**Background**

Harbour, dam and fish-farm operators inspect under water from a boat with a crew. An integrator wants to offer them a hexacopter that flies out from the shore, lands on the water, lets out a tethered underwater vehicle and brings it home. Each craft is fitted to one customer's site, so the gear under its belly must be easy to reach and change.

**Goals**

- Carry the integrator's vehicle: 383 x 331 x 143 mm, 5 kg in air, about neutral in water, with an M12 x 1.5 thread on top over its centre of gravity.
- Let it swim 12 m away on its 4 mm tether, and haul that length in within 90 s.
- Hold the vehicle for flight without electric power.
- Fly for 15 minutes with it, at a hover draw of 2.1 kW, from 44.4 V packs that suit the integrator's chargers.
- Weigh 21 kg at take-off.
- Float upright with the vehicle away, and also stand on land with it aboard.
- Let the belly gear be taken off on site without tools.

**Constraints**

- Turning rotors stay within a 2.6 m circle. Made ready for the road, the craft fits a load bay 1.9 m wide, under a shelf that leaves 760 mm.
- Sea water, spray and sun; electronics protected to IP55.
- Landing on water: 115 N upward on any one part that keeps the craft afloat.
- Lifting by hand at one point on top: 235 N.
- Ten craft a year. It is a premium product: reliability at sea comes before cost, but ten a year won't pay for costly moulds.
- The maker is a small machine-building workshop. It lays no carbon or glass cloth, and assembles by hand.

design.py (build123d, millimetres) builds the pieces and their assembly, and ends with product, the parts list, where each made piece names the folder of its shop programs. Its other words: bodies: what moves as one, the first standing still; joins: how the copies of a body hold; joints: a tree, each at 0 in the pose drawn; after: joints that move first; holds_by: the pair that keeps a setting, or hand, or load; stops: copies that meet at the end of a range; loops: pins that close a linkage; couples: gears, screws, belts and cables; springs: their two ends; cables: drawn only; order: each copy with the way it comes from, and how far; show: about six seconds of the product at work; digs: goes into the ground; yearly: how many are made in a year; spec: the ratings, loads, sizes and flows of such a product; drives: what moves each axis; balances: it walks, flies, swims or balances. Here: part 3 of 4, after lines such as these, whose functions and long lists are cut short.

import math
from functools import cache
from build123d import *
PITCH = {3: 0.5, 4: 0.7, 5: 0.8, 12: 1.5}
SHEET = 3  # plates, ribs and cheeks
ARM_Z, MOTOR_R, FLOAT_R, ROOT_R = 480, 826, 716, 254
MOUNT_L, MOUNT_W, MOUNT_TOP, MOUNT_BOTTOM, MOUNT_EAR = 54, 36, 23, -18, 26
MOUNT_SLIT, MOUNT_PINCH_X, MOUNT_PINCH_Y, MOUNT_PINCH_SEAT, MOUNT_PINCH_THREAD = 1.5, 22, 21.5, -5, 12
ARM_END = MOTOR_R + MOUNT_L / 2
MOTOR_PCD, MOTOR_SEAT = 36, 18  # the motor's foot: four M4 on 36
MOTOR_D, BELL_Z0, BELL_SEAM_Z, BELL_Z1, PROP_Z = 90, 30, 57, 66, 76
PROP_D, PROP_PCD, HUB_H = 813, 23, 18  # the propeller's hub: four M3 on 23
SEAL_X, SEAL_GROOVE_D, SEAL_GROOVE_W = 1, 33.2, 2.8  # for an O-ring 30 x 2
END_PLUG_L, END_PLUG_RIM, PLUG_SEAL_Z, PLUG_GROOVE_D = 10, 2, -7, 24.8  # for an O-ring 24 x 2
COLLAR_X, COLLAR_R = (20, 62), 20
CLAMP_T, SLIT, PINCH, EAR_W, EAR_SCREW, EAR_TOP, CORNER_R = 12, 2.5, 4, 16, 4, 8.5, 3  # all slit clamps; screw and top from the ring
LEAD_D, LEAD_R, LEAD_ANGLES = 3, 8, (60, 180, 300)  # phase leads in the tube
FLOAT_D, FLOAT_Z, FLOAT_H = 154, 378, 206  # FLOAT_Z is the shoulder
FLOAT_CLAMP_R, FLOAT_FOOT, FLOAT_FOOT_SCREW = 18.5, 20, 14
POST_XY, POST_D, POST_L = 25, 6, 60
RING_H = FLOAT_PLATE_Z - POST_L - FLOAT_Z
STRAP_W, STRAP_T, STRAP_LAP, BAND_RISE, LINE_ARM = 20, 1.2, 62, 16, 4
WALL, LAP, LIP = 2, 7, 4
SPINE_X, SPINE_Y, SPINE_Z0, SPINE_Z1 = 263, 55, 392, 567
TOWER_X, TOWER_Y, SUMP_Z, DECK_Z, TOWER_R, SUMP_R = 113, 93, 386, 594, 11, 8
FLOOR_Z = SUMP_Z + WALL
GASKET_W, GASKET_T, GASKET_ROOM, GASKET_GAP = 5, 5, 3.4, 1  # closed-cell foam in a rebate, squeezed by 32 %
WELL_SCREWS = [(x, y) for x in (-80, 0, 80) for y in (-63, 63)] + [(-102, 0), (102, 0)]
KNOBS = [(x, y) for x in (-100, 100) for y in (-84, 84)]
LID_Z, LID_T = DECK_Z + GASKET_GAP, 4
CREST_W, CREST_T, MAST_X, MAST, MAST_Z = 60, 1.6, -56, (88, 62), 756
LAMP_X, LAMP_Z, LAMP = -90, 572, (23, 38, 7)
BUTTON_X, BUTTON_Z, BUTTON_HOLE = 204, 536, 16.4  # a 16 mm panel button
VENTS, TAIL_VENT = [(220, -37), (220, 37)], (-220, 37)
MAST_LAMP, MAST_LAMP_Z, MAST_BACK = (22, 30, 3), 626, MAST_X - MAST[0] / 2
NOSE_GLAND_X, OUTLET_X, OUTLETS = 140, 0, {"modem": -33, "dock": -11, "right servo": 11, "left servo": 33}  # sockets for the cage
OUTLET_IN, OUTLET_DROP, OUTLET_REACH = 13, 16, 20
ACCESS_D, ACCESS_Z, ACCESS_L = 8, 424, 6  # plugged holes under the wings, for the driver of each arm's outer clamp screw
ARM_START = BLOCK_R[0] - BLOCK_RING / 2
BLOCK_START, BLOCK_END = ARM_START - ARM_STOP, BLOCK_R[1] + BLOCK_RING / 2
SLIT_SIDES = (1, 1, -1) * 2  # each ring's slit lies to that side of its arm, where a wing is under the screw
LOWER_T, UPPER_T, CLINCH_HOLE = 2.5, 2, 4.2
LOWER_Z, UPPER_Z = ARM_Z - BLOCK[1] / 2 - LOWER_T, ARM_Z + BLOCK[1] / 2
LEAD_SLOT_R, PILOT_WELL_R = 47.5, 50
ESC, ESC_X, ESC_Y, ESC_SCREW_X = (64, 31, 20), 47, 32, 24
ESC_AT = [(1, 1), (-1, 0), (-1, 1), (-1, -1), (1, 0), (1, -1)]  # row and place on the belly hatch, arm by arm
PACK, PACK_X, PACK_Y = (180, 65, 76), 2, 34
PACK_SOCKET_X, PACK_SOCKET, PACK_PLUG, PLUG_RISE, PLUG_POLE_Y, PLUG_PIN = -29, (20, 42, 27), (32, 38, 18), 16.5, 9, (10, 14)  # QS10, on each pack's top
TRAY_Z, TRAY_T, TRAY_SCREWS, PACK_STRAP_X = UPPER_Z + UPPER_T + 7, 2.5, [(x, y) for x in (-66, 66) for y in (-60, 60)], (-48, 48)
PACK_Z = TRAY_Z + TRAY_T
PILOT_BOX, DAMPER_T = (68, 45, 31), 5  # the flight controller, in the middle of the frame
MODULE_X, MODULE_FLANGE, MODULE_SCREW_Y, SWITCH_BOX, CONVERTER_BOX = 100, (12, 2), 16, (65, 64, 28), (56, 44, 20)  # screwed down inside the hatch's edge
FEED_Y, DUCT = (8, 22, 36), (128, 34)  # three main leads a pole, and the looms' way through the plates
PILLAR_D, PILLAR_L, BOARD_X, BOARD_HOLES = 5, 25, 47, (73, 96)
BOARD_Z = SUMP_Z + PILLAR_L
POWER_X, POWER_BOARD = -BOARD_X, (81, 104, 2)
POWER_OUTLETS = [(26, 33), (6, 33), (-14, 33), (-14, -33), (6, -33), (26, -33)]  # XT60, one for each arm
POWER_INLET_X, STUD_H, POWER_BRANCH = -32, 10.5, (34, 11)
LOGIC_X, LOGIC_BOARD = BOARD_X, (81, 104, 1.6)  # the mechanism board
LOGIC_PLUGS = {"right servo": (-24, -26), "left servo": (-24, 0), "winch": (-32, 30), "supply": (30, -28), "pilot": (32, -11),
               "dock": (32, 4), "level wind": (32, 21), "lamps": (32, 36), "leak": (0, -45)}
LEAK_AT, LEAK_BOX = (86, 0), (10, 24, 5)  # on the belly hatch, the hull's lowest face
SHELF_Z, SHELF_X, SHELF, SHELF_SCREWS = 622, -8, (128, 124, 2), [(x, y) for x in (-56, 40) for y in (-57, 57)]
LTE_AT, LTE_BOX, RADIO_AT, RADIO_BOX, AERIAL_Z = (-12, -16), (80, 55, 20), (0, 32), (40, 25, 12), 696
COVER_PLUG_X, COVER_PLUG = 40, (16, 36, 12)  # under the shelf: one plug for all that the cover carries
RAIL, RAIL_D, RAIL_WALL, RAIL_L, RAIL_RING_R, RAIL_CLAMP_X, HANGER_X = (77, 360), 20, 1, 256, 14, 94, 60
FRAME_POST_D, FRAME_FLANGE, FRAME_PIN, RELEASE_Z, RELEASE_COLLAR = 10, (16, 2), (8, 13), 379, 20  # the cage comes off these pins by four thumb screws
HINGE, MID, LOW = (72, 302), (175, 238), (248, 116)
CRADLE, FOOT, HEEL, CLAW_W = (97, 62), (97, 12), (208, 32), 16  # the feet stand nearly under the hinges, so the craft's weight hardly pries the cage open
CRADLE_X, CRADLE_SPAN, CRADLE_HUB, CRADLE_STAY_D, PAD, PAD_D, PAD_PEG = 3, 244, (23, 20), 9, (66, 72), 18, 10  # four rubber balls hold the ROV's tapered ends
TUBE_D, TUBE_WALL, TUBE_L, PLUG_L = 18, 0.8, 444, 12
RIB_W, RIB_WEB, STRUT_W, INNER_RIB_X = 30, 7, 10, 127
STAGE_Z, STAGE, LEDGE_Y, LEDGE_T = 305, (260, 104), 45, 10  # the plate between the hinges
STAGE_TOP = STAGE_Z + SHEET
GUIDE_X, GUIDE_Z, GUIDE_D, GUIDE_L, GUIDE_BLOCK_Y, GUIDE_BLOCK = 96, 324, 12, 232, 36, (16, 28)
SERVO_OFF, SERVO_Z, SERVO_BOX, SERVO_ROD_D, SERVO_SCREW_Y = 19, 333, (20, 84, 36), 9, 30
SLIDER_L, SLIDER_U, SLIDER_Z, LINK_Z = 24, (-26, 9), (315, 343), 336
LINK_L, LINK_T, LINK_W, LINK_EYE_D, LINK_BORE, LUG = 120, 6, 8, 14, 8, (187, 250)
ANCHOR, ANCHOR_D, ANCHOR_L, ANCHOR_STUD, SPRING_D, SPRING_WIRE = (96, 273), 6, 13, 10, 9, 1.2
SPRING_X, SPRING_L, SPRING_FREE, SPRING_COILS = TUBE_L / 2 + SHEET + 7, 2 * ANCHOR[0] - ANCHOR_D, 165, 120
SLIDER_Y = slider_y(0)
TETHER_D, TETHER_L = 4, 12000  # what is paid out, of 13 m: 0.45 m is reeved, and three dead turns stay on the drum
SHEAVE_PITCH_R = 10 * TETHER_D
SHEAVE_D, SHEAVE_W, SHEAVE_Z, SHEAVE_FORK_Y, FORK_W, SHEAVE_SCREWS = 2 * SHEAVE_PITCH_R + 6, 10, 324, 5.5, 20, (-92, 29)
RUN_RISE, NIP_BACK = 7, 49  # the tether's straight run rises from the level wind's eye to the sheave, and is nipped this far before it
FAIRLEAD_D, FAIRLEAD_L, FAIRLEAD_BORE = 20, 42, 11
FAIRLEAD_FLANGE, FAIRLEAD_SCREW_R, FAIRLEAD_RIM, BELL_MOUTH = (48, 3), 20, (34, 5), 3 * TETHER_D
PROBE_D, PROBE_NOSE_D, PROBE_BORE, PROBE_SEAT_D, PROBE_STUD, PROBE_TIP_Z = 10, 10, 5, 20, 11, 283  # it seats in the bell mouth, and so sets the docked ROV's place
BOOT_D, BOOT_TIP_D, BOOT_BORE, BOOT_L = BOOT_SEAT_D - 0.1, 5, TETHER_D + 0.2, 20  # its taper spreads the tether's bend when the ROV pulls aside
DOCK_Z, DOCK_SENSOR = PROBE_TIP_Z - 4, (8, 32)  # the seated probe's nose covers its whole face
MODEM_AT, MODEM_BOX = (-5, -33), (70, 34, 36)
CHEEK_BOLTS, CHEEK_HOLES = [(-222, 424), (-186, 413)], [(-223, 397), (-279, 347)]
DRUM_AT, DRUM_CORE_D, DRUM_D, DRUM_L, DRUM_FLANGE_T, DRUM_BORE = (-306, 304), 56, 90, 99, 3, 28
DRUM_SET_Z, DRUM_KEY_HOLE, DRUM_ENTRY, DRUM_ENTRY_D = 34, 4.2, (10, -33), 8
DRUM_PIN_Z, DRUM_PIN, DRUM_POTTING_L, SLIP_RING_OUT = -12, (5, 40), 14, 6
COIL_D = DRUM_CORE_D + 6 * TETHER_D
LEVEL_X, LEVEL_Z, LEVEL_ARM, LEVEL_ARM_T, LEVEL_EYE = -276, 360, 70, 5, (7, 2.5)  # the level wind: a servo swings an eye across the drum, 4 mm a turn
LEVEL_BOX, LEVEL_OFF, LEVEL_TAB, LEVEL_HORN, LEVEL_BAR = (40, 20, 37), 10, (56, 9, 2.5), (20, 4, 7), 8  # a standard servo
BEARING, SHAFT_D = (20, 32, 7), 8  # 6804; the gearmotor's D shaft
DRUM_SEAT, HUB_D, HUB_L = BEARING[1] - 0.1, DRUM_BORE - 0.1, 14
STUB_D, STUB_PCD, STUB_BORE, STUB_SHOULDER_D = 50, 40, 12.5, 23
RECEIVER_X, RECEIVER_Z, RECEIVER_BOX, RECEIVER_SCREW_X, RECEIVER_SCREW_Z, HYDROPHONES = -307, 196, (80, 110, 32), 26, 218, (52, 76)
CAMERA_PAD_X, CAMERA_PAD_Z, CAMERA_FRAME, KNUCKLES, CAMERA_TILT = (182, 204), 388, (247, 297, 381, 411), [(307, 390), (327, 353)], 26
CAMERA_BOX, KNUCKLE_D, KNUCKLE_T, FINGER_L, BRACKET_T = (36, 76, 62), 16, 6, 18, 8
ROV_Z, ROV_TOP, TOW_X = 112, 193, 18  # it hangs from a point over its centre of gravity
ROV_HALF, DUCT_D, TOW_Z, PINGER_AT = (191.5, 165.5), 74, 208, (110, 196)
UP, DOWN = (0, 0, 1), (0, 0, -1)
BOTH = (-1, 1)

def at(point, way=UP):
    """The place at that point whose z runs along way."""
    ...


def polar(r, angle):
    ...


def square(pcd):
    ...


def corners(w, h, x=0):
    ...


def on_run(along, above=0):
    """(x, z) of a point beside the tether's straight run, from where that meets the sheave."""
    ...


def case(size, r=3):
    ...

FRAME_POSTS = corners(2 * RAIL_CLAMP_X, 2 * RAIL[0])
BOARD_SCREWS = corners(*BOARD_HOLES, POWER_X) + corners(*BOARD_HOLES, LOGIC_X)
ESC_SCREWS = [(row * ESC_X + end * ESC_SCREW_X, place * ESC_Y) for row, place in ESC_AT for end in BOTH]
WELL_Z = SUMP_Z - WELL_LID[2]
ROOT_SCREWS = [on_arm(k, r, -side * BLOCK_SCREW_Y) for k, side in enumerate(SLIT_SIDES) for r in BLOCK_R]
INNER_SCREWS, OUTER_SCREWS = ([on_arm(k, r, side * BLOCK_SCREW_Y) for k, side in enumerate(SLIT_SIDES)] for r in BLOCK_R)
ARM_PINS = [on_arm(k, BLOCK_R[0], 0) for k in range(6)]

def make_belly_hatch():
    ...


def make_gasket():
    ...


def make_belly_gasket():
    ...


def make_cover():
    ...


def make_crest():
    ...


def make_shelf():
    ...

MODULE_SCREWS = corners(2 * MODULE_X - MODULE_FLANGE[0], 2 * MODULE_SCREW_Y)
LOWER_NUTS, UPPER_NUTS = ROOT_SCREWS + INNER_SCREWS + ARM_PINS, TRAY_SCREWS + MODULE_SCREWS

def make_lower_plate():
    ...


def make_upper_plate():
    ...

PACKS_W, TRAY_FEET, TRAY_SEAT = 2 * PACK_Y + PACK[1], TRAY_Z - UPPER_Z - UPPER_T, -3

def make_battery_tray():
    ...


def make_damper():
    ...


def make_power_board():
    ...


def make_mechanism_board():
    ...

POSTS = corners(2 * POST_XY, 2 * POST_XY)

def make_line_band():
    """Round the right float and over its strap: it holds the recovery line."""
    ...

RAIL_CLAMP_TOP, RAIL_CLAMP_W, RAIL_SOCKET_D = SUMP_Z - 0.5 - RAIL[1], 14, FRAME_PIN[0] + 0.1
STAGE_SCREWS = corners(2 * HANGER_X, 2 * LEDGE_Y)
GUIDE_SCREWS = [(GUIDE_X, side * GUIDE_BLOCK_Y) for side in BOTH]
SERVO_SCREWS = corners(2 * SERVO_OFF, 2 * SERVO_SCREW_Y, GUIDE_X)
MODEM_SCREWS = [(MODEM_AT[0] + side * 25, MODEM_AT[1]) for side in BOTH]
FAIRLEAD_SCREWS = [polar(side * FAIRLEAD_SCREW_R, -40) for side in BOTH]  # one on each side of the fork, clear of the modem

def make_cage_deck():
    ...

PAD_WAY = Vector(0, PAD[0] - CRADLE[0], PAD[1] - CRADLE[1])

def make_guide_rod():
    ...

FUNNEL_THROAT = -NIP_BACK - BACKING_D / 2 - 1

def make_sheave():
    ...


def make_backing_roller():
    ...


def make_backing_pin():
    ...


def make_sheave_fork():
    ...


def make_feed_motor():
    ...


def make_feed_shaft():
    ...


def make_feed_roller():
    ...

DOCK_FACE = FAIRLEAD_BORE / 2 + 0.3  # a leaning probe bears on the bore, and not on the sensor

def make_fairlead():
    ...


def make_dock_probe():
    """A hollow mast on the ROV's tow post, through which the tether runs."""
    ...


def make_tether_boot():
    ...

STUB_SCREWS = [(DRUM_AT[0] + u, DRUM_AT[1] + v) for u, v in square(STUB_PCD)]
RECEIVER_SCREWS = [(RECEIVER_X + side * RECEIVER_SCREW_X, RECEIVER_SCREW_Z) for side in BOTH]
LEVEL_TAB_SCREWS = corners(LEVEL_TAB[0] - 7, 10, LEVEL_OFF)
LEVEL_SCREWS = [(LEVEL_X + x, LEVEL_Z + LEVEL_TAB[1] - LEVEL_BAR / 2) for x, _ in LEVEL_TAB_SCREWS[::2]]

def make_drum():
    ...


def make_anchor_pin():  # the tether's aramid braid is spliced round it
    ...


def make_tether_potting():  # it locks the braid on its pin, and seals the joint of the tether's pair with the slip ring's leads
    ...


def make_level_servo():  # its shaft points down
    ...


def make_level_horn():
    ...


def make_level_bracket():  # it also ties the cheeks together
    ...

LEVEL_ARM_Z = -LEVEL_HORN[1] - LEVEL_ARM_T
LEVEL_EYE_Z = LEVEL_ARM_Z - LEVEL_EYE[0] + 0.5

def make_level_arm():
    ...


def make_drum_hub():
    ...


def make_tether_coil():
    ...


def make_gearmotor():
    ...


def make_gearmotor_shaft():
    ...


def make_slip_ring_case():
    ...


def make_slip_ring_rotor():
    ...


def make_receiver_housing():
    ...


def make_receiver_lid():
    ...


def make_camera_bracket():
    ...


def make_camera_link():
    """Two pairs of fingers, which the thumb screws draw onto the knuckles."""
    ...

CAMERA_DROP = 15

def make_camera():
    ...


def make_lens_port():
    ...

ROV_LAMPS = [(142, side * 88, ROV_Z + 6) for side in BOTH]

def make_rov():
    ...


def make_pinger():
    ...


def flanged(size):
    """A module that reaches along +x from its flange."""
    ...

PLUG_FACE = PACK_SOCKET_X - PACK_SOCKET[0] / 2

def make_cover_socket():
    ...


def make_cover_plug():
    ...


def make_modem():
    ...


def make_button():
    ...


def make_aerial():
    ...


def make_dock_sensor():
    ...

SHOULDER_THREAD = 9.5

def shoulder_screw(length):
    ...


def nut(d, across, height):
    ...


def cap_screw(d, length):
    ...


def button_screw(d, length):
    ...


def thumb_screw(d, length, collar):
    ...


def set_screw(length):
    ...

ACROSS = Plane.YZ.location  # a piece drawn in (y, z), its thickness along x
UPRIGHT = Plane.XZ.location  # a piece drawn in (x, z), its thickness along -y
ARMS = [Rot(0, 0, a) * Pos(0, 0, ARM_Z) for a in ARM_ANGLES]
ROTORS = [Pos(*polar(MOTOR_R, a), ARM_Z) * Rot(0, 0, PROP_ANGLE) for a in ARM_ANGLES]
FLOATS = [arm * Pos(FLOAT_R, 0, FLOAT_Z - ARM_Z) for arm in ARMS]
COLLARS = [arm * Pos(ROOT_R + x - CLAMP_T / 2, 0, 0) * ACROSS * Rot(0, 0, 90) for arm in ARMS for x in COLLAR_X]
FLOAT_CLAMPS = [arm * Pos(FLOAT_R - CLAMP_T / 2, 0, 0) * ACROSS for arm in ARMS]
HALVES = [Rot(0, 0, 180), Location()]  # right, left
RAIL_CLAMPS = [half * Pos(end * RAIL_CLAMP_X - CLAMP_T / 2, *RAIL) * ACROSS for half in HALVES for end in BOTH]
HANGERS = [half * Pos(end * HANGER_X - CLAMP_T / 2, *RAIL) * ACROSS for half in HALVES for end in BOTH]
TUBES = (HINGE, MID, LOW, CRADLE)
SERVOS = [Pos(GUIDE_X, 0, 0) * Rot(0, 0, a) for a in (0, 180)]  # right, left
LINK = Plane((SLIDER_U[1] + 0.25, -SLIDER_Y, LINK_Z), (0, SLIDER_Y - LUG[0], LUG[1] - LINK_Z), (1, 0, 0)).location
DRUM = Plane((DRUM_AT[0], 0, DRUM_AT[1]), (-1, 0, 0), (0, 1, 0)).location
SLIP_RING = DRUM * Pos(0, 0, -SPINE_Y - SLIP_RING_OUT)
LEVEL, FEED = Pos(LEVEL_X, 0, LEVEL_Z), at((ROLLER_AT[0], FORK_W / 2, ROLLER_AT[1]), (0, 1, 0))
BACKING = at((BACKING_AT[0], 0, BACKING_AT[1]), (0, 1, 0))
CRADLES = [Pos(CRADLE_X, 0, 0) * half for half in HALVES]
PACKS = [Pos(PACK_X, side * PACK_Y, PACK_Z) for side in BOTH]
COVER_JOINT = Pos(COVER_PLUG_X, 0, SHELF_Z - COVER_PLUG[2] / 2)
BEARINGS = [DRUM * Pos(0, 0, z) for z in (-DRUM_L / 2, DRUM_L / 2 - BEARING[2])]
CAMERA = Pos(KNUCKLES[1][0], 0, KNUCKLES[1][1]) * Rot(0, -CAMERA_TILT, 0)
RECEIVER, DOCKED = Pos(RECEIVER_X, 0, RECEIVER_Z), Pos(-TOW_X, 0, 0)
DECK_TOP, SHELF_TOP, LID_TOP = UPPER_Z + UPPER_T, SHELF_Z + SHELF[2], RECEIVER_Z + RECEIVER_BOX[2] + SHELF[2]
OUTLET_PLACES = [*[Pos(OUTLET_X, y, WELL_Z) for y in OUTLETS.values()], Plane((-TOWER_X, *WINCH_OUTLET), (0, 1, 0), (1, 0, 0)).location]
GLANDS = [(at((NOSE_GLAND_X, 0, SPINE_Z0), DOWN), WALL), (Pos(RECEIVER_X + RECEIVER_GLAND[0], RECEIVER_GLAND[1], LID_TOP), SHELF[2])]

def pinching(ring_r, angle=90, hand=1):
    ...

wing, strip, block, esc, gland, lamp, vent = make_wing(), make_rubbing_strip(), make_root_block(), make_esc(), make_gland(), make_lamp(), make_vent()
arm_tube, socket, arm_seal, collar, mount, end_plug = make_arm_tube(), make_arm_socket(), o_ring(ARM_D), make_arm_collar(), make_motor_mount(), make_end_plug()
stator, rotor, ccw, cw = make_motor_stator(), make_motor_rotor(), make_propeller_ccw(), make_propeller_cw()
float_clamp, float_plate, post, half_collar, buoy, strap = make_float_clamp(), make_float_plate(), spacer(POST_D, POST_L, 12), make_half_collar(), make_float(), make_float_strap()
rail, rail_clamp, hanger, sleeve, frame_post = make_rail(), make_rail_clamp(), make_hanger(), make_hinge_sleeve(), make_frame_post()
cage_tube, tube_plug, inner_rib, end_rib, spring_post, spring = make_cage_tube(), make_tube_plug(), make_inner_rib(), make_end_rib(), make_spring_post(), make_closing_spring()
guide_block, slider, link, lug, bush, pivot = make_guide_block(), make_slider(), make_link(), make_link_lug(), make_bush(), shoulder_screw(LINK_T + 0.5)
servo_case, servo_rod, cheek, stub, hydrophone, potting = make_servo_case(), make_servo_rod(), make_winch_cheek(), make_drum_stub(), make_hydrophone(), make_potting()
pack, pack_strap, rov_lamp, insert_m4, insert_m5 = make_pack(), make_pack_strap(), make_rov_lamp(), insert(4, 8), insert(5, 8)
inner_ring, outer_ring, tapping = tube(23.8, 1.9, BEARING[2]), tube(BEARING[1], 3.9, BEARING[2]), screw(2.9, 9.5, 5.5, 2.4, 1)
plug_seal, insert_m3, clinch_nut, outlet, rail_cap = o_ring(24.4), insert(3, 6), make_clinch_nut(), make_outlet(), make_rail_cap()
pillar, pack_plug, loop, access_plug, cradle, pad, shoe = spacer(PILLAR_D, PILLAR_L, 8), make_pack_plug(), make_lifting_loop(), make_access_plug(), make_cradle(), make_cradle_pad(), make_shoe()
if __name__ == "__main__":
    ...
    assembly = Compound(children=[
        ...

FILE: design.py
        Pos(0, 0, LID_Z - GASKET_ROOM) * make_gasket(),  # Gasket-1
        Pos(0, 0, SUMP_Z + GASKET_ROOM - GASKET_T) * make_belly_gasket(),  # Belly gasket-1
        Location() * make_belly_hatch(),  # Belly hatch-1
        *[at((x, y, SUMP_Z), DOWN) * insert_m3 for x, y in WELL_SCREWS],  # Hatch insert
        *[at((x, y, WELL_Z), DOWN) * button_screw(3, 8) for x, y in WELL_SCREWS],  # Hatch screw
        *[place * outlet for place in OUTLET_PLACES],  # Outlet
        *[place * Pos(0, 0, WALL) * nut(12, 18, 6) for place in OUTLET_PLACES],  # Outlet nut
        Location() * make_cover(),  # Cover-1
        Location() * make_crest(),  # Crest-1
        Plane((MAST_BACK - 0.5, 0, MAST_LAMP_Z), (0, 1, 0), (-1, 0, 0)).location * case(MAST_LAMP, 6),  # Mast lamp-1
        *[Pos(x, y, DECK_Z) * insert_m4 for x, y in KNOBS],  # Cover insert
        *[Pos(x, y, LID_Z + LID_T) * thumb_screw(4, 12, 6) for x, y in KNOBS],  # Cover knob
        *[Plane((LAMP_X, side * TOWER_Y, LAMP_Z), (1, 0, 0), (0, side, 0)).location * lamp for side in BOTH],  # Lamp
        at((BUTTON_X, -SPINE_Y, BUTTON_Z), (0, -1, 0)) * make_button(),  # Stop button-1
        at((BUTTON_X, WALL - SPINE_Y, BUTTON_Z), (0, 1, 0)) * nut(16, 19, 3),  # Button nut-1
        *[Pos(x, y, SPINE_Z1) * vent for x, y in (*VENTS, TAIL_VENT)],  # Vent
        *[Pos(x, y, ACCESS_Z) * access_plug for x, y in OUTER_SCREWS],  # Access plug
        *[place * gland for place, _ in GLANDS],  # Gland
        *[place * Pos(0, 0, -wall - 6) * nut(12, 18, 6) for place, wall in GLANDS],  # Gland nut

        *[Pos(x, y, FLOOR_Z) * frame_post for x, y in FRAME_POSTS],  # Frame post

        Pos(0, 0, LOWER_Z) * make_lower_plate(),  # Lower plate-1
        *[Pos(x, y, LOWER_Z + LOWER_T) * button_screw(5, 12) for x, y in FRAME_POSTS],  # Frame screw
        *[arm * Rot(90 - 90 * side, 0, 0) * Pos(BLOCK_START, 0, 0) * ACROSS * block for arm, side in zip(ARMS, SLIT_SIDES)],  # Root block
        Pos(0, 0, UPPER_Z) * make_upper_plate(),  # Upper plate-1
        *[place * clinch_nut for place in [Pos(x, y, LOWER_Z) for x, y in LOWER_NUTS] + [Pos(x, y, UPPER_Z) for x, y in UPPER_NUTS] + [at((x, y, DECK_TOP), DOWN) for x, y in OUTER_SCREWS]],  # Clinch nut
        *[Pos(x, y, DECK_TOP) * cap_screw(3, 45) for x, y in ROOT_SCREWS],  # Root screw
        *[Pos(x, y, DECK_TOP) * cap_screw(3, 45) for x, y in INNER_SCREWS],  # Inner clamp screw
        *[at((x, y, LOWER_Z), DOWN) * cap_screw(3, 45) for x, y in OUTER_SCREWS],  # Outer clamp screw
        *[Pos(x, y, DECK_TOP) * cap_screw(3, 45) for x, y in ARM_PINS],  # Arm pin
        *[Pos(row * ESC_X, place * ESC_Y, SUMP_Z) * esc for row, place in ESC_AT],  # Speed controller
        *[Pos(x, y, SUMP_Z) * pillar for x, y in BOARD_SCREWS],  # Board pillar
        *[at((x, y, WELL_Z), DOWN) * button_screw(3, 8) for x, y in ESC_SCREWS + BOARD_SCREWS],  # Sealed screw
        Pos(POWER_X, 0, BOARD_Z) * make_power_board(),  # Power board-1
        Pos(LOGIC_X, 0, BOARD_Z) * make_mechanism_board(),  # Mechanism board-1
        *[Pos(x, y, BOARD_Z + (POWER_BOARD if x < 0 else LOGIC_BOARD)[2]) * button_screw(3, 8) for x, y in BOARD_SCREWS],  # Board screw
        Pos(*LEAK_AT, SUMP_Z) * case(LEAK_BOX, 2),  # Leak probe-1
        Pos(0, 0, LOWER_Z + LOWER_T) * make_damper(),  # Damper-1
        Pos(0, 0, LOWER_Z + LOWER_T + DAMPER_T) * case(PILOT_BOX),  # Flight controller-1
        HALVES[0] * Pos(MODULE_X, 0, DECK_TOP) * flanged(SWITCH_BOX),  # Main switch-1
        Pos(MODULE_X, 0, DECK_TOP) * flanged(CONVERTER_BOX),  # Converter-1
        *[Pos(x, y, DECK_TOP + MODULE_FLANGE[1]) * button_screw(3, 8) for x, y in MODULE_SCREWS],  # Module screw
        Pos(0, 0, TRAY_Z) * make_battery_tray(),  # Battery tray-1
        *[Pos(x, y, TRAY_Z + TRAY_SEAT) * button_screw(3, 10) for x, y in TRAY_SCREWS],  # Tray screw
        *[place * pack for place in PACKS],  # Battery
        *[place * loop for place in PACKS],  # Lifting loop
        *[place * Pos(PLUG_FACE, 0, PACK[2] + PLUG_RISE) * pack_plug for place in PACKS],  # Battery plug
        *[Pos(x, 0, TRAY_Z) * pack_strap for x in PACK_STRAP_X],  # Battery strap
        Pos(0, 0, SHELF_Z) * make_shelf(),  # Radio shelf-1
        *[at((x, y, SHELF_Z), DOWN) * tapping for x, y in SHELF_SCREWS],  # Shelf screw
        Pos(*LTE_AT, SHELF_TOP) * case(LTE_BOX),  # LTE module-1
        Pos(*RADIO_AT, SHELF_TOP) * case(RADIO_BOX),  # Radio receiver-1
        COVER_JOINT * make_cover_socket(),  # Cover socket-1
        COVER_JOINT * make_cover_plug(),  # Cover plug-1
        Pos(MAST_X, 0, AERIAL_Z) * make_aerial(),  # Satellite aerial-1

        *[arm * Pos(ARM_START, 0, 0) * ACROSS * arm_tube for arm in ARMS],  # Arm tube
        *[arm * Pos(ROOT_R, 0, 0) * ACROSS * Rot(0, 0, 90) * socket for arm in ARMS],  # Arm socket
        *[arm * Pos(ROOT_R + SEAL_X + SEAL_GROOVE_W / 2, 0, 0) * ACROSS * arm_seal for arm in ARMS],  # Arm seal
        *[place * collar for place in COLLARS],  # Arm collar
        *[place * pinching(COLLAR_R) * cap_screw(PINCH, EAR_W) for place in COLLARS],  # Collar screw
        *[arm * Pos(MOTOR_R, 0, 0) * ACROSS * mount for arm in ARMS],  # Motor mount
        *[arm * at((MOTOR_R + side * MOUNT_PINCH_X, MOUNT_PINCH_Y, MOUNT_PINCH_SEAT), DOWN) * cap_screw(3, 16) for arm in ARMS for side in BOTH],  # Mount screw
        *[arm * Pos(ARM_END, 0, 0) * ACROSS * end_plug for arm in ARMS],  # End plug
        *[arm * Pos(ARM_END + PLUG_SEAL_Z + SEAL_GROOVE_W / 2, 0, 0) * ACROSS * plug_seal for arm in ARMS],  # Plug seal
        *[arm * Pos(ARM_END, 0, 0) * ACROSS * potting for arm in ARMS],  # Potting
        *[arm * Pos(MOTOR_R, 0, 0) * stator for arm in ARMS],  # Motor stator
        *[place * rotor for place in ROTORS],  # Motor rotor
        *[arm * at((MOTOR_R + x, y, MOTOR_SEAT), DOWN) * cap_screw(4, 12) for arm in ARMS for x, y in square(MOTOR_PCD)],  # Motor screw
        *[place * Pos(0, 0, PROP_Z) * ccw for place in ROTORS[0::2]],  # Propeller CCW
        *[place * Pos(0, 0, PROP_Z) * cw for place in ROTORS[1::2]],  # Propeller CW
        *[place * Pos(x, y, PROP_Z + HUB_H) * cap_screw(3, 25) for place in ROTORS for x, y in square(PROP_PCD)],  # Propeller screw

        *[place * float_clamp for place in FLOAT_CLAMPS],  # Float clamp
        *[place * pinching(FLOAT_CLAMP_R) * cap_screw(PINCH, EAR_W) for place in FLOAT_CLAMPS],  # Float clamp screw
        *[place * Pos(0, 0, RING_H + POST_L) * float_plate for place in FLOATS],  # Float plate
        *[place * at((0, side * FLOAT_FOOT_SCREW, RING_H + POST_L), DOWN) * button_screw(4, 10) for place in FLOATS for side in BOTH],  # Float plate screw
        *[place * Pos(x, y, RING_H) * post for place in FLOATS for x, y in POSTS],  # Float post
        *[place * Pos(x, y, RING_H + POST_L + SHEET) * button_screw(3, 10) for place in FLOATS for x, y in POSTS],  # Upper post screw
        *[place * at((x, y, 2), DOWN) * button_screw(3, 25) for place in FLOATS for x, y in POSTS],  # Lower post screw
        *[place * half * half_collar for place in FLOATS for half in HALVES],  # Half collar
        *[place * buoy for place in FLOATS],  # Float
        *[place * strap for place in FLOATS],  # Float strap
        FLOATS[LINE_ARM] * Pos(0, 0, BAND_RISE - FLOAT_H) * make_line_band(),  # Line band-1

        *[half * Pos(-RAIL_L / 2, *RAIL) * ACROSS * rail for half in HALVES],  # Rail
        *[half * at((end * RAIL_L / 2, *RAIL), (end, 0, 0)) * rail_cap for half in HALVES for end in BOTH],  # Rail cap
        *[place * rail_clamp for place in RAIL_CLAMPS],  # Rail clamp
        *[place * pinching(RAIL_RING_R, 0, -1) * cap_screw(PINCH, EAR_W) for place in RAIL_CLAMPS],  # Rail clamp screw
        *[place * at((RAIL_CLAMP_W / 2, RELEASE_Z - RAIL[1], CLAMP_T / 2), (1, 0, 0)) * thumb_screw(4, 12, RELEASE_COLLAR) for place in RAIL_CLAMPS],  # Release knob
        *[place * hanger for place in HANGERS],  # Hanger
        *[place * pinching(RAIL_RING_R) * cap_screw(PINCH, EAR_W) for place in HANGERS],  # Hanger screw
        *[half * at((end * (HANGER_X - CLAMP_T / 2), *HINGE), (end, 0, 0)) * sleeve for half in HALVES for end in BOTH],  # Hinge sleeve
        Pos(0, 0, STAGE_Z) * make_cage_deck(),  # Cage deck-1
        *[at((x, y, STAGE_Z), DOWN) * cap_screw(4, 10) for x, y in STAGE_SCREWS + GUIDE_SCREWS + SERVO_SCREWS + MODEM_SCREWS],  # Deck screw
        *[half * Pos(-TUBE_L / 2, *centre) * ACROSS * cage_tube for half in HALVES for centre in TUBES],  # Cage tube
        *[half * at((end * TUBE_L / 2, *centre), (-end, 0, 0)) * tube_plug for half in HALVES for end in BOTH for centre in TUBES],  # Tube plug
        *[half * at((end * (TUBE_L / 2 + SHEET), *centre), (end, 0, 0)) * button_screw(4, 12) for half in HALVES for end in BOTH for centre in TUBES],  # Rib screw
        *[half * Pos(end * (INNER_RIB_X + SHEET / 2) - SHEET / 2, 0, 0) * ACROSS * inner_rib for half in HALVES for end in BOTH],  # Inner rib
        *[half * Pos(end * (TUBE_L + SHEET) / 2 - SHEET / 2, 0, 0) * ACROSS * end_rib for half in HALVES for end in BOTH],  # End rib
        *[half * Pos(end * (TUBE_L + SHEET) / 2, FOOT[0], 0) * Rot(0, 0, 90) * shoe for half in HALVES for end in BOTH],  # Shoe
        *[place * cradle for place in CRADLES],  # Cradle
        *[place * at((end * CRADLE_SPAN / 2, *PAD), PAD_WAY) * pad for place in CRADLES for end in BOTH],  # Cradle pad
        *[half * at((end * (TUBE_L / 2 + SHEET), *ANCHOR), (end, 0, 0)) * spring_post for half in HALVES for end in BOTH],  # Spring post
        *[half * at((end * TUBE_L / 2, *ANCHOR), (-end, 0, 0)) * nut(4, 7, 5) for half in HALVES for end in BOTH],  # Spring post nut
        *[at((end * SPRING_X, -SPRING_L / 2, ANCHOR[1]), (0, 1, 0)) * spring for end in BOTH],  # Closing spring
        at((GUIDE_X, -GUIDE_L / 2, GUIDE_Z), (0, 1, 0)) * make_guide_rod(),  # Guide rod-1
        *[Pos(x, y + CLAMP_T / 2, GUIDE_Z) * UPRIGHT * guide_block for x, y in GUIDE_SCREWS],  # Guide block
        *[Pos(x, y, GUIDE_Z + GUIDE_D / 2 + 6) * set_screw(6) for x, y in GUIDE_SCREWS],  # Guide set screw
        *[side * Pos(-SERVO_OFF, 0, STAGE_TOP) * servo_case for side in SERVOS],  # Servo case
        *[side * Pos(-SERVO_OFF, 0, STAGE_TOP) * servo_rod for side in SERVOS],  # Servo rod
        *[side * Pos(0, SLIDER_L / 2 - SLIDER_Y, GUIDE_Z) * UPRIGHT * slider for side in SERVOS],  # Slider
        *[side * at((-SERVO_OFF, -SLIDER_Y - SLIDER_L / 2, SERVO_Z), (0, -1, 0)) * cap_screw(4, 35) for side in SERVOS],  # Slider screw
        *[side * at((SLIDER_U[1], -SLIDER_Y, LINK_Z), (1, 0, 0)) * insert_m5 for side in SERVOS],  # Slider insert
        *[side * LINK * link for side in SERVOS],  # Link
        *[side * LINK * Pos(x, 0, 0) * bush for side in SERVOS for x in (0, LINK_L)],  # Link bush
        *[side * LINK * Pos(x, 0, LINK_T + 0.25) * pivot for side in SERVOS for x in (0, LINK_L)],  # Link pin
        *[side * Pos(SLIDER_U[1], -MID[0], MID[1]) * HALVES[0] * ACROSS * lug for side in SERVOS],  # Link lug

        Pos(0, 0, STAGE_Z) * make_fairlead(),  # Fairlead-1
        *[at((x, y, STAGE_Z - FAIRLEAD_FLANGE[1]), DOWN) * button_screw(3, 8) for x, y in FAIRLEAD_SCREWS],  # Fairlead screw
        Location() * make_sheave_fork(),  # Sheave fork-1
        *[at((x, 0, STAGE_Z), DOWN) * tapping for x in SHEAVE_SCREWS],  # Fork screw
        at((-SHEAVE_PITCH_R, 0, SHEAVE_Z), (0, 1, 0)) * make_sheave(),  # Sheave-1
        at((-SHEAVE_PITCH_R, -FORK_W / 2, SHEAVE_Z), (0, -1, 0)) * shoulder_screw(FORK_W),  # Sheave axle-1
        at((-SHEAVE_PITCH_R, FORK_W / 2, SHEAVE_Z), (0, 1, 0)) * nut(5, 8, 6.2),  # Axle nut-1
        FEED * make_feed_motor(),  # Feed motor-1
        FEED * make_feed_shaft(),  # Feed shaft-1
        FEED * Pos(0, 0, -FORK_W / 2) * make_feed_roller(),  # Feed roller-1
        BACKING * make_backing_roller(),  # Backing roller-1
        BACKING * Pos(0, 0, -FORK_W / 2) * make_backing_pin(),  # Backing pin-1
        Pos(*MODEM_AT, STAGE_TOP) * make_modem(),  # Tether modem-1
        at((DOCK_FACE, 0, DOCK_Z), (1, 0, 0)) * make_dock_sensor(),  # Dock sensor-1
        at((FAIRLEAD_D / 2, 0, DOCK_Z), (1, 0, 0)) * nut(8, 13, 4),  # Sensor nut-1
        *[Pos(0, y, 0) * UPRIGHT * cheek for y in (-SPINE_Y, SPINE_Y + SHEET)],  # Winch cheek
        *[at((x, side * SPINE_Y, z), (0, side, 0)) * insert_m5 for side in BOTH for x, z in CHEEK_BOLTS],  # Cheek insert
        *[at((x, side * (SPINE_Y + SHEET), z), (0, side, 0)) * thumb_screw(5, 12, 6) for side in BOTH for x, z in CHEEK_BOLTS],  # Cheek screw
        *[DRUM * at((0, 0, side * SPINE_Y), (0, 0, -side)) * stub for side in BOTH],  # Drum stub
        *[at((x, side * (SPINE_Y - SHEET), z), (0, -side, 0)) * button_screw(3, 12) for side in BOTH for x, z in STUB_SCREWS],  # Stub screw
        *[at((x, -SPINE_Y - SHEET, z), (0, -1, 0)) * nut(3, 5.5, 4) for x, z in STUB_SCREWS],  # Stub nut
        DRUM * make_drum(),  # Drum-1
        *[place * inner_ring for place in BEARINGS],  # Bearing inner ring
        *[place * outer_ring for place in BEARINGS],  # Bearing outer ring
        DRUM * at((SHAFT_D / 2 - 1 + 20, 0, DRUM_SET_Z), (1, 0, 0)) * set_screw(20),  # Drum set screw-1
        DRUM * Pos(0, 0, DRUM_SET_Z - HUB_L / 2) * make_drum_hub(),  # Drum hub-1
        DRUM * Pos(0, 0, DRUM_FLANGE_T - DRUM_L / 2) * make_tether_coil(),  # Tether coil-1
        DRUM * at((-DRUM_PIN[1] / 2, 0, DRUM_PIN_Z), (1, 0, 0)) * make_anchor_pin(),  # Anchor pin-1
        DRUM * Pos(0, 0, DRUM_PIN_Z) * make_tether_potting(),  # Tether potting-1
        DRUM * Pos(0, 0, SPINE_Y + SHEET) * make_gearmotor(),  # Winch gearmotor-1
        DRUM * Pos(0, 0, SPINE_Y + SHEET) * make_gearmotor_shaft(),  # Winch shaft-1
        SLIP_RING * make_slip_ring_case(),  # Slip ring case-1
        SLIP_RING * make_slip_ring_rotor(),  # Slip ring rotor-1
        LEVEL * make_level_bracket(),  # Level wind bracket-1
        LEVEL * make_level_servo(),  # Level wind servo-1
        LEVEL * make_level_horn(),  # Level wind horn-1
        LEVEL * make_level_arm(),  # Level wind arm-1
        *[LEVEL * at((side * LEVEL_HORN[2], 0, LEVEL_ARM_Z), DOWN) * button_screw(3, 8) for side in BOTH],  # Horn screw
        *[LEVEL * Pos(x, y, LEVEL_TAB[1] + LEVEL_TAB[2]) * tapping for x, y in LEVEL_TAB_SCREWS],  # Servo screw
        *[at((x, side * (SPINE_Y + SHEET), z), (0, side, 0)) * tapping for side in BOTH for x, z in LEVEL_SCREWS],  # Level wind screw
        RECEIVER * make_receiver_housing(),  # Receiver housing-1
        RECEIVER * Pos(0, 0, RECEIVER_BOX[2]) * make_receiver_lid(),  # Receiver lid-1
        RECEIVER * Pos(0, 0, WALL) * case((60, 44, 12)),  # Acoustic processor-1
        *[RECEIVER * Pos(x, y, 0) * hydrophone for x, y in corners(*HYDROPHONES)],  # Hydrophone
        *[at((x, side * (SPINE_Y + SHEET), z), (0, side, 0)) * tapping for side in BOTH for x, z in RECEIVER_SCREWS],  # Receiver screw

        Location() * make_camera_bracket(),  # Camera bracket-1
        *[at((x, 0, CAMERA_PAD_Z), DOWN) * insert_m4 for x in CAMERA_PAD_X],  # Camera insert
        *[at((x, 0, CAMERA_PAD_Z - BRACKET_T), DOWN) * cap_screw(4, 16) for x in CAMERA_PAD_X],  # Bracket screw
        Location() * make_camera_link(),  # Camera link-1
        *[at((x, -KNUCKLE_T / 2 - SHEET, z), (0, -1, 0)) * thumb_screw(5, 20, 7.5) for x, z in KNUCKLES],  # Knuckle screw
        *[at((x, KNUCKLE_T / 2 + SHEET, z), (0, 1, 0)) * nut(5, 8, 6.2) for x, z in KNUCKLES],  # Knuckle nut
        CAMERA * make_camera(),  # Camera-1
        CAMERA * at((-CAMERA_BOX[0] / 2, -15, -CAMERA_DROP - 26), (-1, 0, 0)) * make_lens_port(),  # Lens port-1

        DOCKED * make_rov(),  # ROV-1
        *[DOCKED * at(point, (1, 0, 0)) * rov_lamp for point in ROV_LAMPS],  # ROV lamp
        DOCKED * at((PINGER_AT[0], 0, PINGER_AT[1]), (0, 1, 0)) * make_pinger(),  # Pinger-1
        Pos(0, 0, TOW_Z) * make_dock_probe(),  # Dock probe-1
        Pos(0, 0, PROBE_TIP_Z) * make_tether_boot(),  # Tether boot-1
    ])


# ======== the product
def copies(piece, first, last=None):
    return [f"{piece}-{k}" for k in range(first, (last or first) + 1)]


def share(piece, k, each=1):
    """The copies of a piece that belong to arm or half k, counted from 0."""
    return copies(piece, k * each + 1, (k + 1) * each)


def put(names, way, travel=40, **more):
    return {"put": [names] if isinstance(names, str) else names, "from": list(way), "travel": travel, **more}


def first(name):
    return {"put": [name]}


def laid(name, how):
    return {"put": [name], "in_place": how}


def built(name, steps, way, travel):
    return [{"group": name, "steps": steps}, put("@" + name, way, travel)]


def facing(place, way=UP):
    return tuple(round(v, 6) for v in (place * Pos(way)).position - place.position)


def wire(d, finish, points, place=Location(), body="frame", last=None, start_on=None, radius=None):
    """A cable along straight runs, bent at that radius, or at four diameters, where there is room."""
    points = [(place * Pos(p)).position for p in points]
    runs = [b - a for a, b in zip(points, points[1:])]
    wants = [0, *[(radius or 4 * d) * math.tan(math.radians(a.get_angle(b)) / 2) for a, b in zip(runs, runs[1:])], 0]
    room = [1, *[min(1, run.length / (a + b + 0.01)) for run, a, b in zip(runs, wants, wants[1:])], 1]
    bends = [want * min(room[k], room[k + 1]) for k, want in enumerate(wants)]
    through = []
    for start, run, a, b in zip(points, runs, bends, bends[1:]):
        way = run.normalized()
        for s in (a, run.length - b) if run.length - a - b > 1 else (a if b else run.length,):
            through.append([body, [round(v, 2) for v in start + way * s], [round(v, 3) for v in way]])
    through[0][0], through[-1][0] = start_on or body, last or body
    return {"d": d, "finish": finish + " rubber", "through": through}


def esc_end(k, across, reach, top):
    """The last stretch to the outer end of arm k's speed controller."""
    row, place = ESC_AT[k]
    face, y = ESC_X + ESC[0] / 2, place * ESC_Y + across
    return [(row * (face + reach), y, top), (row * (face + reach), y, ESC_LEAD_Z), (row * face, y, ESC_LEAD_Z)]


def phase_lead(k, n):
    """Out of the motor's foot, round into the tube's end, through the arm, down its slot, and by a loop in the wing to its plug."""
    (y, z), foot, drop = polar(LEAD_R, LEAD_ANGLES[n]), (4, -7, 9)[n], LEAD_SLOT_R + 3 * (n - 1)
    loop = [(MOTOR_R + 26, foot, MOUNT_TOP + 3), (ARM_END + 12, foot, MOUNT_TOP + 3), (ARM_END + 34 + 5 * n, foot, 20), (ARM_END + 34 + 5 * n, y, z - 8), (ARM_END + 14, y, z)]
    under = [(drop, y, z), (drop, y, 4 * n - 38), (125 - 4 * n, y, 4 * n - 38)]
    return wire(LEAD_D, "black", [*[tuple((ARMS[k] * Pos(p)).position) for p in loop + under], *esc_end(k, 4 * (n - 1), 24, 430)])


def esc_lead(k, side):
    """From a speed controller, round the boards' edge and down to its socket."""
    x, y = POWER_OUTLETS[k]
    top = 434 + 4 * (ESC_AT[k][1] == 0)
    return wire(3.6, "red" if side > 0 else "black", [*esc_end(k, side * 11, 15, top)[::-1], *[(POWER_X + x + side * 3.6, y, z) for z in (top, BOARD_Z + POWER_BOARD[2])]])


def pack_lead(side, pole):
    """From a pin of a pack's plug, down behind the pack to the main switch."""
    y, z, back = side * PACK_Y + pole * PLUG_POLE_Y, PACK_Z + PACK[2] + PLUG_RISE, PACK_X - PACK[0] / 2 - 6
    down = [(-MODULE_X - 6, y * 0.55, DECK_TOP + SWITCH_BOX[2] + rise) for rise in (11, 0)]
    return wire(8, "red" if pole > 0 else "black", [(PACK_X + PLUG_FACE + PLUG_PIN[1], y, z), (back, y, z), (back, y, 567), *down])


def feed(y):
    """From the main switch, by a loop in the tail, to a stud of the power board."""
    stud = POWER_X + POWER_INLET_X
    return wire(5, "red" if y > 0 else "black", [(-MODULE_X - SWITCH_BOX[0], y * 0.75, 514), (-215, y * 0.75, 514), (-215, y, 448), (stud, y, 448), (stud, y, BOARD_Z + POWER_BOARD[2] + STUD_H)])


def from_converter(y, reach):
    """Out of the converter's front, and by a loop in the nose under the plates."""
    return [(MODULE_X + CONVERTER_BOX[0], y, 510), (reach, y, 510), (reach, y, 450)]


def can_link(row, place):
    """Between the inner ends of two speed controllers."""
    face = ESC_X - ESC[0] / 2
    return wire(2, "grey", [(row * x, place * ESC_Y + y, ESC_LEAD_Z + 2) for x, y in ((face, 8), (face - 7, 8), (face - 7, ESC_Y - 8), (face, ESC_Y - 8))])


def plug(name, rise):
    """The last stretch down to a plug of the mechanism board."""
    x, y = LOGIC_PLUGS[name]
    return [(LOGIC_X + x, y, BOARD_Z + rise), (LOGIC_X + x, y, BOARD_Z + LOGIC_BOARD[2])]


def inside(name, rise):
    """The last stretch down to a socket of the belly hatch."""
    return [(OUTLET_X, OUTLETS[name], BOARD_Z + rise), (OUTLET_X, OUTLETS[name], WELL_Z + OUTLET_IN)]


def outside(name, x):
    """The first stretch from that socket's plug."""
    return [(along, OUTLETS[name], WELL_Z - OUTLET_DROP) for along in (OUTLET_X + OUTLET_REACH, x)]


def to_pilot(side):
    """Up a lead slot and into the flight controller's side."""
    return [(-9 * side, side * y, z) for y, z in ((LEAD_SLOT_R, 444), (LEAD_SLOT_R, 476), (PILOT_BOX[1] / 2, 476))]


def duct(x, side, top):
    return [(DUCT[0] + x, side * DUCT[1], top), (DUCT[0] + x, side * DUCT[1], 436)]


ESC_LEAD_Z, MODEM_REAR, MODEM_FRONT = SUMP_Z + 14, MODEM_AT[0] - MODEM_BOX[0] / 2, MODEM_AT[0] + MODEM_BOX[0] / 2

COIL_R, CORD_Z, COVER_JOINT_Z = (COIL_D - TETHER_D) / 2, PROBE_TIP_Z + BOOT_L + 2, SHELF_Z - COVER_PLUG[2] / 2
EYE = (LEVEL_X + LEVEL_ARM, 0, LEVEL_Z + LEVEL_EYE_Z)
THROAT, WRAP_STEP = tuple(Plane.XZ.from_local_coords(on_run(FUNNEL_THROAT))), (90 + RUN_RISE) / 3
# where the tether's tangents cross on its way round the sheave
WRAP = [(x - SHEAVE_PITCH_R, 0, SHEAVE_Z + z) for x, z in (polar(SHEAVE_PITCH_R / math.cos(math.radians(WRAP_STEP / 2)), (k + 0.5) * WRAP_STEP) for k in (2, 1, 0))]
AFT_LEAD_Z = 322  # the leads of slip ring and receiver pass between the open cage's rear spring and the level wind's eye
ANODISED = "#1b1c20 anodised aluminium"
BLACK, YELLOW, WHITE, STEEL = "#1b1c20 paint", "#f7ad1a paint", "#f1f2f4 plastic", "stainless steel"
SIDES = ("right", "left")
AFT, FORE, RIGHT, LEFT = (-1, 0, 0), (1, 0, 0), (0, -1, 0), (0, 1, 0)


def made(material, finish, *names):
    return {name: {"folder": name.lower().replace(" ", "_"), "material": material, "finish": finish} for name in names}


def standard(size, *names, finish=STEEL):
    return {name: {"bought": size, "finish": finish} for name in names}


def unit(what, grams, finish="#1b1c20 plastic", material="ABS", **more):
    return {"bought": what, "grams": grams, "finish": finish, "material": material, **more}


def thread(d, start, way, length, male=False, pitch=None):
    return {"male": male, "d": d, "pitch": pitch or PITCH[d], "from": list(start), "to": list(Vector(start) + Vector(way) * length)}


MOTOR = "sealed brushless outrunner motor 90 x 36, 100 rpm/V, 44 V 1600 W, stainless bearings"
SERVO = "waterproof linear servo 12 V 15 W, stroke 45, 150 N, holds 500 N by its self-locking lead screw, potentiometer, adjustable end switches"
GEARMOTOR = "submersible geared DC motor IP68, self-locking, 12 V 36 W, 100:1, 55 rpm, 8 mm D shaft, Hall counter"
FEEDER = "submersible geared DC motor IP68 20 mm, 12 V 3 W, 260 rpm, slip clutch 0.06 N m, 4 mm D shaft"
LEVELLER = "waterproof standard servo 12 V 6 W, 3.4 N m, metal gears, disc horn"
SLIP = "submersible capsule slip ring IP68 12.4 mm, 4 ways, with elastomer driver disc"
CAMERA_UNIT = "waterproof network camera 12 V 3 W, with lens port and knuckle"
VEHICLE = "underwater vehicle 383 x 331 x 143, six thrusters, camera, two lamps, own battery"
ALUMINIUM = "aluminium 6061-T6"
PIECES = {
    **made("PA12", YELLOW, "Sump", "Deck", "Nose", "Tail", "Wing", "Cover"),
    **made("PA12", BLACK, "Crest", "Receiver housing"),
    **made("PA12", "#1b1c20 plastic", "Battery tray", "Half collar", "Sheave fork", "Camera bracket", "Camera link", "Cradle", "Level wind bracket", "Level wind arm"),
    **made("PVC", "#1b1c20 plastic", "End plug"),
    **made("ASA", "#1b1c20 plastic", "Rubbing strip", "Radio shelf", "Receiver lid"),
    **made("foam", "dark grey rubber", "Damper", "Gasket", "Belly gasket"),  # closed-cell EPDM
    **made("HDPE", WHITE, "Float"),
    **made("acetal (POM)", "#1b1c20 plastic", "Hinge sleeve", "Slider", "Fairlead", "Sheave", "Backing roller", "Drum"),
    **made(ALUMINIUM, ANODISED, "Lower plate", "Upper plate", "Root block", "Frame post", "Arm tube", "Arm socket", "Arm collar", "Motor mount", "Float clamp", "Float plate",
           "Rail", "Rail clamp", "Hanger", "Cage deck", "Cage tube", "Inner rib", "End rib", "Guide block", "Link lug", "Drum stub", "Belly hatch", "Dock probe"),
    **made("phenolic laminate", "#1b1c20 plastic", "Winch cheek"),
    **made(ALUMINIUM, "anodised aluminium", "Link", "Tube plug", "Guide rod", "Drum hub"),
    **made("stainless steel 316", STEEL, "Spring post"),
    **made("stainless steel 304", STEEL, "Closing spring"),
    **made("FR4", "green", "Power board", "Mechanism board"),
    **standard("ISO4762 M3x45", "Root screw", "Inner clamp screw", "Outer clamp screw", "Arm pin"),
    **standard("ISO4762 M3x16", "Mount screw"),
    **standard("ISO4762 M4x16", "Collar screw", "Float clamp screw", "Rail clamp screw", "Hanger screw", "Bracket screw"),
    **standard("ISO4762 M3x25", "Propeller screw"),
    **standard("ISO4762 M4x10", "Deck screw"),
    **standard("ISO4762 M4x12", "Motor screw"),
    **standard("ISO4762 M4x35", "Slider screw"),
    **standard("ISO7380 M4x10", "Float plate screw"),
    **standard("ISO7380 M3x8", "Hatch screw", "Board screw", "Module screw", "Horn screw", "Fairlead screw"),
    **standard("ISO7380 M3x8", "Sealed screw"),  # set in sealant, as they pass through the belly hatch
    **standard("ISO7380 M3x10", "Upper post screw", "Tray screw"),
    **standard("ISO7380 M3x12", "Stub screw"),
    **standard("ISO7380 M3x25", "Lower post screw"),
    **standard("ISO7380 M4x12", "Rib screw"),
    **standard("ISO7380 M5x12", "Frame screw"),
    **standard("TAPPING 2.9x9.5", "Shelf screw", "Fork screw", "Receiver screw", "Servo screw", "Level wind screw"),
    **standard("ISO2338 5x40", "Anchor pin"),
    **standard("ISO2338 4x20", "Backing pin"),
    **standard("ISO4026 M4x6", "Guide set screw"),
    **standard("ISO4026 M4x20", "Drum set screw"),
    **standard("ISO10511 M3", "Stub nut"),
    **standard("ISO10511 M4", "Spring post nut"),
    **standard("ISO7040 M5", "Knuckle nut", "Axle nut"),
    **standard("ISO4035 M12x1.5", "Gland nut", "Outlet nut"),
    **standard("ISO4035 M8x1", "Sensor nut"),
    **standard("BEARING 6804", "Bearing inner ring", "Bearing outer ring"),  # 2RS C3: 316 stainless, two lip seals, marine grease
    **standard("INSERT M4x8", "Cover insert", "Camera insert", finish="brass"),
    **standard("INSERT M5x8", "Cheek insert", "Slider insert", finish="brass"),
    **standard("INSERT M3x6", "Hatch insert", finish="brass"),
    **standard("ORING 24x2", "Plug seal", finish="black rubber"),
    **standard("GLAND M12", "Gland", finish="#1b1c20 plastic"),
    **standard("ORING 30x2", "Arm seal", finish="black rubber"),
    "Cover knob": unit("knurled thumb screw M4 x 12, stainless shank", 3, material="stainless steel 316", threads=[thread(4, (0, 0, 0), DOWN, 12, True)]),
    "Release knob": unit("knurled thumb screw M4 x 12 with long collar, stainless shank", 4, material="stainless steel 316", threads=[thread(4, (0, 0, 0), DOWN, 12, True)]),
    "Cheek screw": unit("knurled thumb screw M5 x 12 with nylon patch, stainless shank", 6, material="stainless steel 316", threads=[thread(5, (0, 0, 0), DOWN, 12, True)]),
    "Knuckle screw": unit("knurled thumb screw M5 x 20, stainless shank", 6, material="stainless steel 316", threads=[thread(5, (0, 0, 0), DOWN, 20, True)]),
    "Link pin": unit("shoulder screw 6 x 6.5, M5, stainless", 5, STEEL, "stainless steel 316", threads=[thread(5, (0, 0, -LINK_T - 0.5), DOWN, SHOULDER_THREAD, True)]),
    "Sheave axle": unit("shoulder screw 6 x 20, M5, stainless", 8, STEEL, "stainless steel 316", threads=[thread(5, (0, 0, -FORK_W), DOWN, SHOULDER_THREAD, True)]),
    "Clinch nut": unit("self-clinching nut M3, knurled shank", 0.4, STEEL, "stainless steel 316", threads=[thread(3, (0, 0, -1.5), UP, 2.9)]),
    "Potting": unit("polyurethane potting compound", 2, "black rubber", "TPU"),
    "Tether potting": unit("polyurethane potting compound", 9, "black rubber", "TPU"),
    "Tether boot": unit("polyurethane bend relief boot for 4 mm cable, 8 x 32, 95 Shore A", 1, "black rubber", "TPU"),
    "Rail cap": unit("push-on tube cap 20", 1.5, "black rubber", "TPE"),
    "Access plug": unit("sealing plug 8 mm", 0.4, "#f7ad1a rubber", "silicone"),
    "Shoe": unit("rubber U edging for 3 mm plate, 30 long", 3, "black rubber", "rubber EPDM"),
    "Cradle pad": unit("rubber ball end 18 mm, 10 mm bore", 3, "black rubber", "rubber EPDM"),
    "Feed roller": unit("polyurethane drive roller 20 mm, 85 Shore A, 4 mm D bore", 2, "black rubber", "TPU"),
    "Board pillar": unit("round spacer 5 x 25, tapped M3", 1, "aluminium", ALUMINIUM, threads=[thread(3, (0, 0, 0), UP, 8), thread(3, (0, 0, PILLAR_L), DOWN, 8)]),
    "Lifting loop": unit("sewn webbing loop 15 x 310", 4, "#c22b4d fabric", "fabric"),
    "Outlet": unit("sealed bulkhead socket M12 x 1.5, 8 poles, 4 A, with O-ring and keyed right-angle plug", 16, threads=[thread(12, (0, 0, 0), UP, OUTLET_IN, True)]),
    "Link bush": unit("polymer plain bush 6 x 8 x 6", 0.2, "#d8d2b8 plastic", "acetal (POM)"),
    "Float post": unit("round spacer 6 x 60, tapped M3, black anodised", 4, ANODISED, ALUMINIUM, threads=[thread(3, (0, 0, 0), UP, 12), thread(3, (0, 0, POST_L), DOWN, 12)]),
    "Float strap": unit("hook-and-loop webbing strap 20 x 850", 12, "#171b26 fabric", "fabric"),
    "Line band": unit("hook-and-loop webbing strap 20 x 550", 8, "#171b26 fabric", "fabric"),
    "Battery strap": unit("hook-and-loop webbing strap 20 x 500", 8, "#171b26 fabric", "fabric"),
    "Motor stator": unit(MOTOR, 215, ANODISED, ALUMINIUM, threads=[thread(4, (x, y, MOUNT_TOP), UP, 8.5) for x, y in square(MOTOR_PCD)]),
    "Motor rotor": unit(MOTOR, 135, ANODISED, ALUMINIUM, threads=[thread(3, (x, y, PROP_Z), DOWN, 9) for x, y in square(PROP_PCD)]),
    "Propeller CCW": unit("folding carbon propeller 32 x 11 inch, anticlockwise", 130, "#25272d plastic", "PA6-GF30"),
    "Propeller CW": unit("folding carbon propeller 32 x 11 inch, clockwise", 130, "#25272d plastic", "PA6-GF30"),
    "Speed controller": unit("potted brushless speed controller 12S 60 A, CAN, short-circuit and current limit, MR60 motor plug", 72, ANODISED, ALUMINIUM,
                             threads=[thread(3, (end * ESC_SCREW_X, 0, 0), UP, 8) for end in BOTH]),
    "Battery": unit("lithium polymer battery pack 12S 44.4 V 8 Ah 15C, with protection and thermistor, QS10 socket", 1850, "#27407c plastic"),
    "Battery plug": unit("QS10 anti-spark plug, 180 A, 400 A peak", 30, material="PA6"),
    "Main switch": unit("solid-state main switch 60 V 250 A, anti-spark, with current sensor and fuse, an ideal diode for each of two packs in parallel", 110),
    "Converter": unit("DC-DC converter 60 V in, separate fused stages for 12 V 12 A and 5 V 5 A", 70, "aluminium", ALUMINIUM),
    "Cover socket": unit("keyed socket, 25 poles, 3 A", 5),
    "Cover plug": unit("keyed plug, 25 poles, 3 A", 6),
    "Flight controller": unit("flight controller 5 V 3 W, with inertial sensors, barometer and carrier board", 70, "#e8731a plastic"),
    "LTE module": unit("LTE router and video encoder 12 V 6 W, with aerials", 85, "aluminium", ALUMINIUM),
    "Radio receiver": unit("radio control receiver 2.4 GHz 5 V", 12),
    "Satellite aerial": unit("helical satellite receiver with compass, 5 V, CAN", 35, WHITE),
    "Leak probe": unit("leak probe, two contacts", 2, "#2a62b8 plastic"),
    "Lamp": unit("sealed LED status lamp 12 V 1 W", 9, "#efe6e8 plastic", "PC"),
    "Mast lamp": unit("sealed LED status lamp 5 V 0.3 W, green", 2, "#9cc79a plastic", "PC"),
    "Stop button": unit("sealed latching push button 16 mm, 12 V 2 A", 14, STEEL, "stainless steel 316", threads=[thread(16, (0, 0, 0), DOWN, 12, True, 1)]),
    "Button nut": unit("panel nut M16 x 1", 2, STEEL, "stainless steel 316", threads=[thread(16, (0, 0, 0), UP, 3, pitch=1)]),
    "Vent": unit("membrane vent plug 6 mm", 0.5),
    "Servo case": unit(SERVO, 85, threads=[thread(4, (0, side * SERVO_SCREW_Y, 0), UP, 9) for side in BOTH]),
    "Servo rod": unit(SERVO, 15, "aluminium", ALUMINIUM, threads=[thread(4, (0, SLIDER_L / 2 - SLIDER_Y, SERVO_Z - STAGE_TOP), LEFT, 14)]),
    "Winch gearmotor": unit(GEARMOTOR, 310, threads=[thread(3, (x, y, 0), UP, 8) for x, y in square(STUB_PCD)]),
    "Winch shaft": unit(GEARMOTOR, 40, STEEL, "stainless steel 316"),
    "Feed motor": unit(FEEDER, 41),
    "Feed shaft": unit(FEEDER, 4, STEEL, "stainless steel 316"),
    "Level wind servo": unit(LEVELLER, 60),
    "Level wind horn": unit(LEVELLER, 4, "aluminium", ALUMINIUM, threads=[thread(3, (side * LEVEL_HORN[2], 0, -LEVEL_HORN[1]), UP, LEVEL_HORN[1] - 1) for side in BOTH]),
    "Slip ring case": unit(SLIP, 7),
    "Slip ring rotor": unit(SLIP, 4, "black rubber", "TPE"),
    "Tether coil": unit("aramid-reinforced tether cable 4 mm, 13 m, neutrally buoyant", 163, "#e3c81e rubber", "TPE"),
    "Tether modem": unit("sealed tether modem and Ethernet switch 12 V 3 W", 70, "#6f7ba3 plastic", threads=[thread(4, (x - MODEM_AT[0], 0, 0), UP, 9) for x, _ in MODEM_SCREWS]),
    "Dock sensor": unit("sealed inductive proximity sensor M8 x 1, IP68, 12 V, NPN, factor 1: range 2 mm on all metals", 10, STEEL, "stainless steel 316", threads=[thread(8, (0, 0, 0), UP, DOCK_SENSOR[1], True, 1)]),
    "Acoustic processor": unit("four-channel acoustic positioning module 12 V 2 W, potted", 45),
    "Hydrophone": unit("potted hydrophone 16 mm", 12, "black rubber", "TPE"),
    "Camera": unit(CAMERA_UNIT, 140, WHITE),
    "Lens port": unit(CAMERA_UNIT, 8, material="glass"),
    "ROV": unit(VEHICLE, 4700, "#23252e plastic", threads=[thread(12, (TOW_X, 0, TOW_Z), DOWN, PROBE_STUD + 2)]),
    "ROV lamp": unit(VEHICLE, 60, "#f1f4ec plastic", "PC"),
    "Pinger": unit("acoustic pinger 34 x 64, own cell", 180, "#e9e6d2 plastic"),
}
PIECES["Dock probe"]["threads"] = [thread(12, (0, 0, -3), DOWN, PROBE_STUD - 3, True)]
PIECES["Fairlead"]["threads"] = [thread(8, (FAIRLEAD_BORE / 2, 0, DOCK_Z - STAGE_Z), FORE, (FAIRLEAD_D - FAIRLEAD_BORE) / 2, pitch=1)]


def propeller_of(k):
    return f"Propeller {('CCW', 'CW')[k % 2]}-{k // 2 + 1}"


def arm_joins(k):
    one = lambda piece: f"{piece}-{k + 1}"
    return [[one("Arm socket"), f"Wing-{2 - k // 3}", "glue"], [one("Arm socket"), one("Arm tube"), "clamp"], *[[c, one("Arm socket"), "clamp"] for c in share("Arm collar", k, 2)],
            [one("Motor mount"), one("Arm tube"), "clamp"], [one("Float clamp"), one("Arm tube"), "clamp"], *[[one("Plug seal"), one(on), "press"] for on in ("End plug", "Arm tube")],
            [one("Potting"), one("End plug"), "glue"], [one("End plug"), one("Arm tube"), "glue"], [one("Float strap"), one("Float"), "tie"], [one("Root block"), one("Arm tube"), "clamp"],
            [one("Access plug"), f"Wing-{2 - k // 3}", "press"]]


def half_joins(k):
    tubes = share("Cage tube", k, 4)
    return [*[[p, t, "glue"] for p, t in zip(share("Tube plug", k, 8), tubes * 2)], *[[rib, t, "glue"] for rib in share("Inner rib", k, 2) for t in tubes[:3]],
            [f"Link lug-{k + 1}", tubes[1], "glue"], *[[b, f"Link-{k + 1}", "press"] for b in share("Link bush", k, 2)],
            *[[c, f"Rail-{k + 1}", "clamp"] for c in share("Rail clamp", k, 2) + share("Hanger", k, 2)],
            *[[s, h, "press"] for s, h in zip(share("Hinge sleeve", k, 2), share("Hanger", k, 2))],
            [f"Bearing inner ring-{k + 1}", f"Drum stub-{k + 1}", "glue"],  # medium-strength retaining compound, which also keeps sea water out of the seat
            [f"Bearing outer ring-{k + 1}", "Drum-1", "press"],
            [f"Slider insert-{k + 1}", f"Slider-{k + 1}", "press"], *[[cap, f"Rail-{k + 1}", "press"] for cap in share("Rail cap", k, 2)],
            *[[f"Cradle-{k + 1}", t, "glue"] for t in tubes[2:]], *bonded(f"Cradle-{k + 1}", *share("Cradle pad", k, 2)),
            *[[shoe, rib, "glue"] for shoe, rib in zip(share("Shoe", k, 2), share("End rib", k, 2))],
            [f"Battery plug-{k + 1}", f"Battery-{k + 1}", "press"], [f"Lifting loop-{k + 1}", f"Battery-{k + 1}", "glue"]]


def bonded(onto, *names):
    return [[name, onto, "glue"] for name in names]
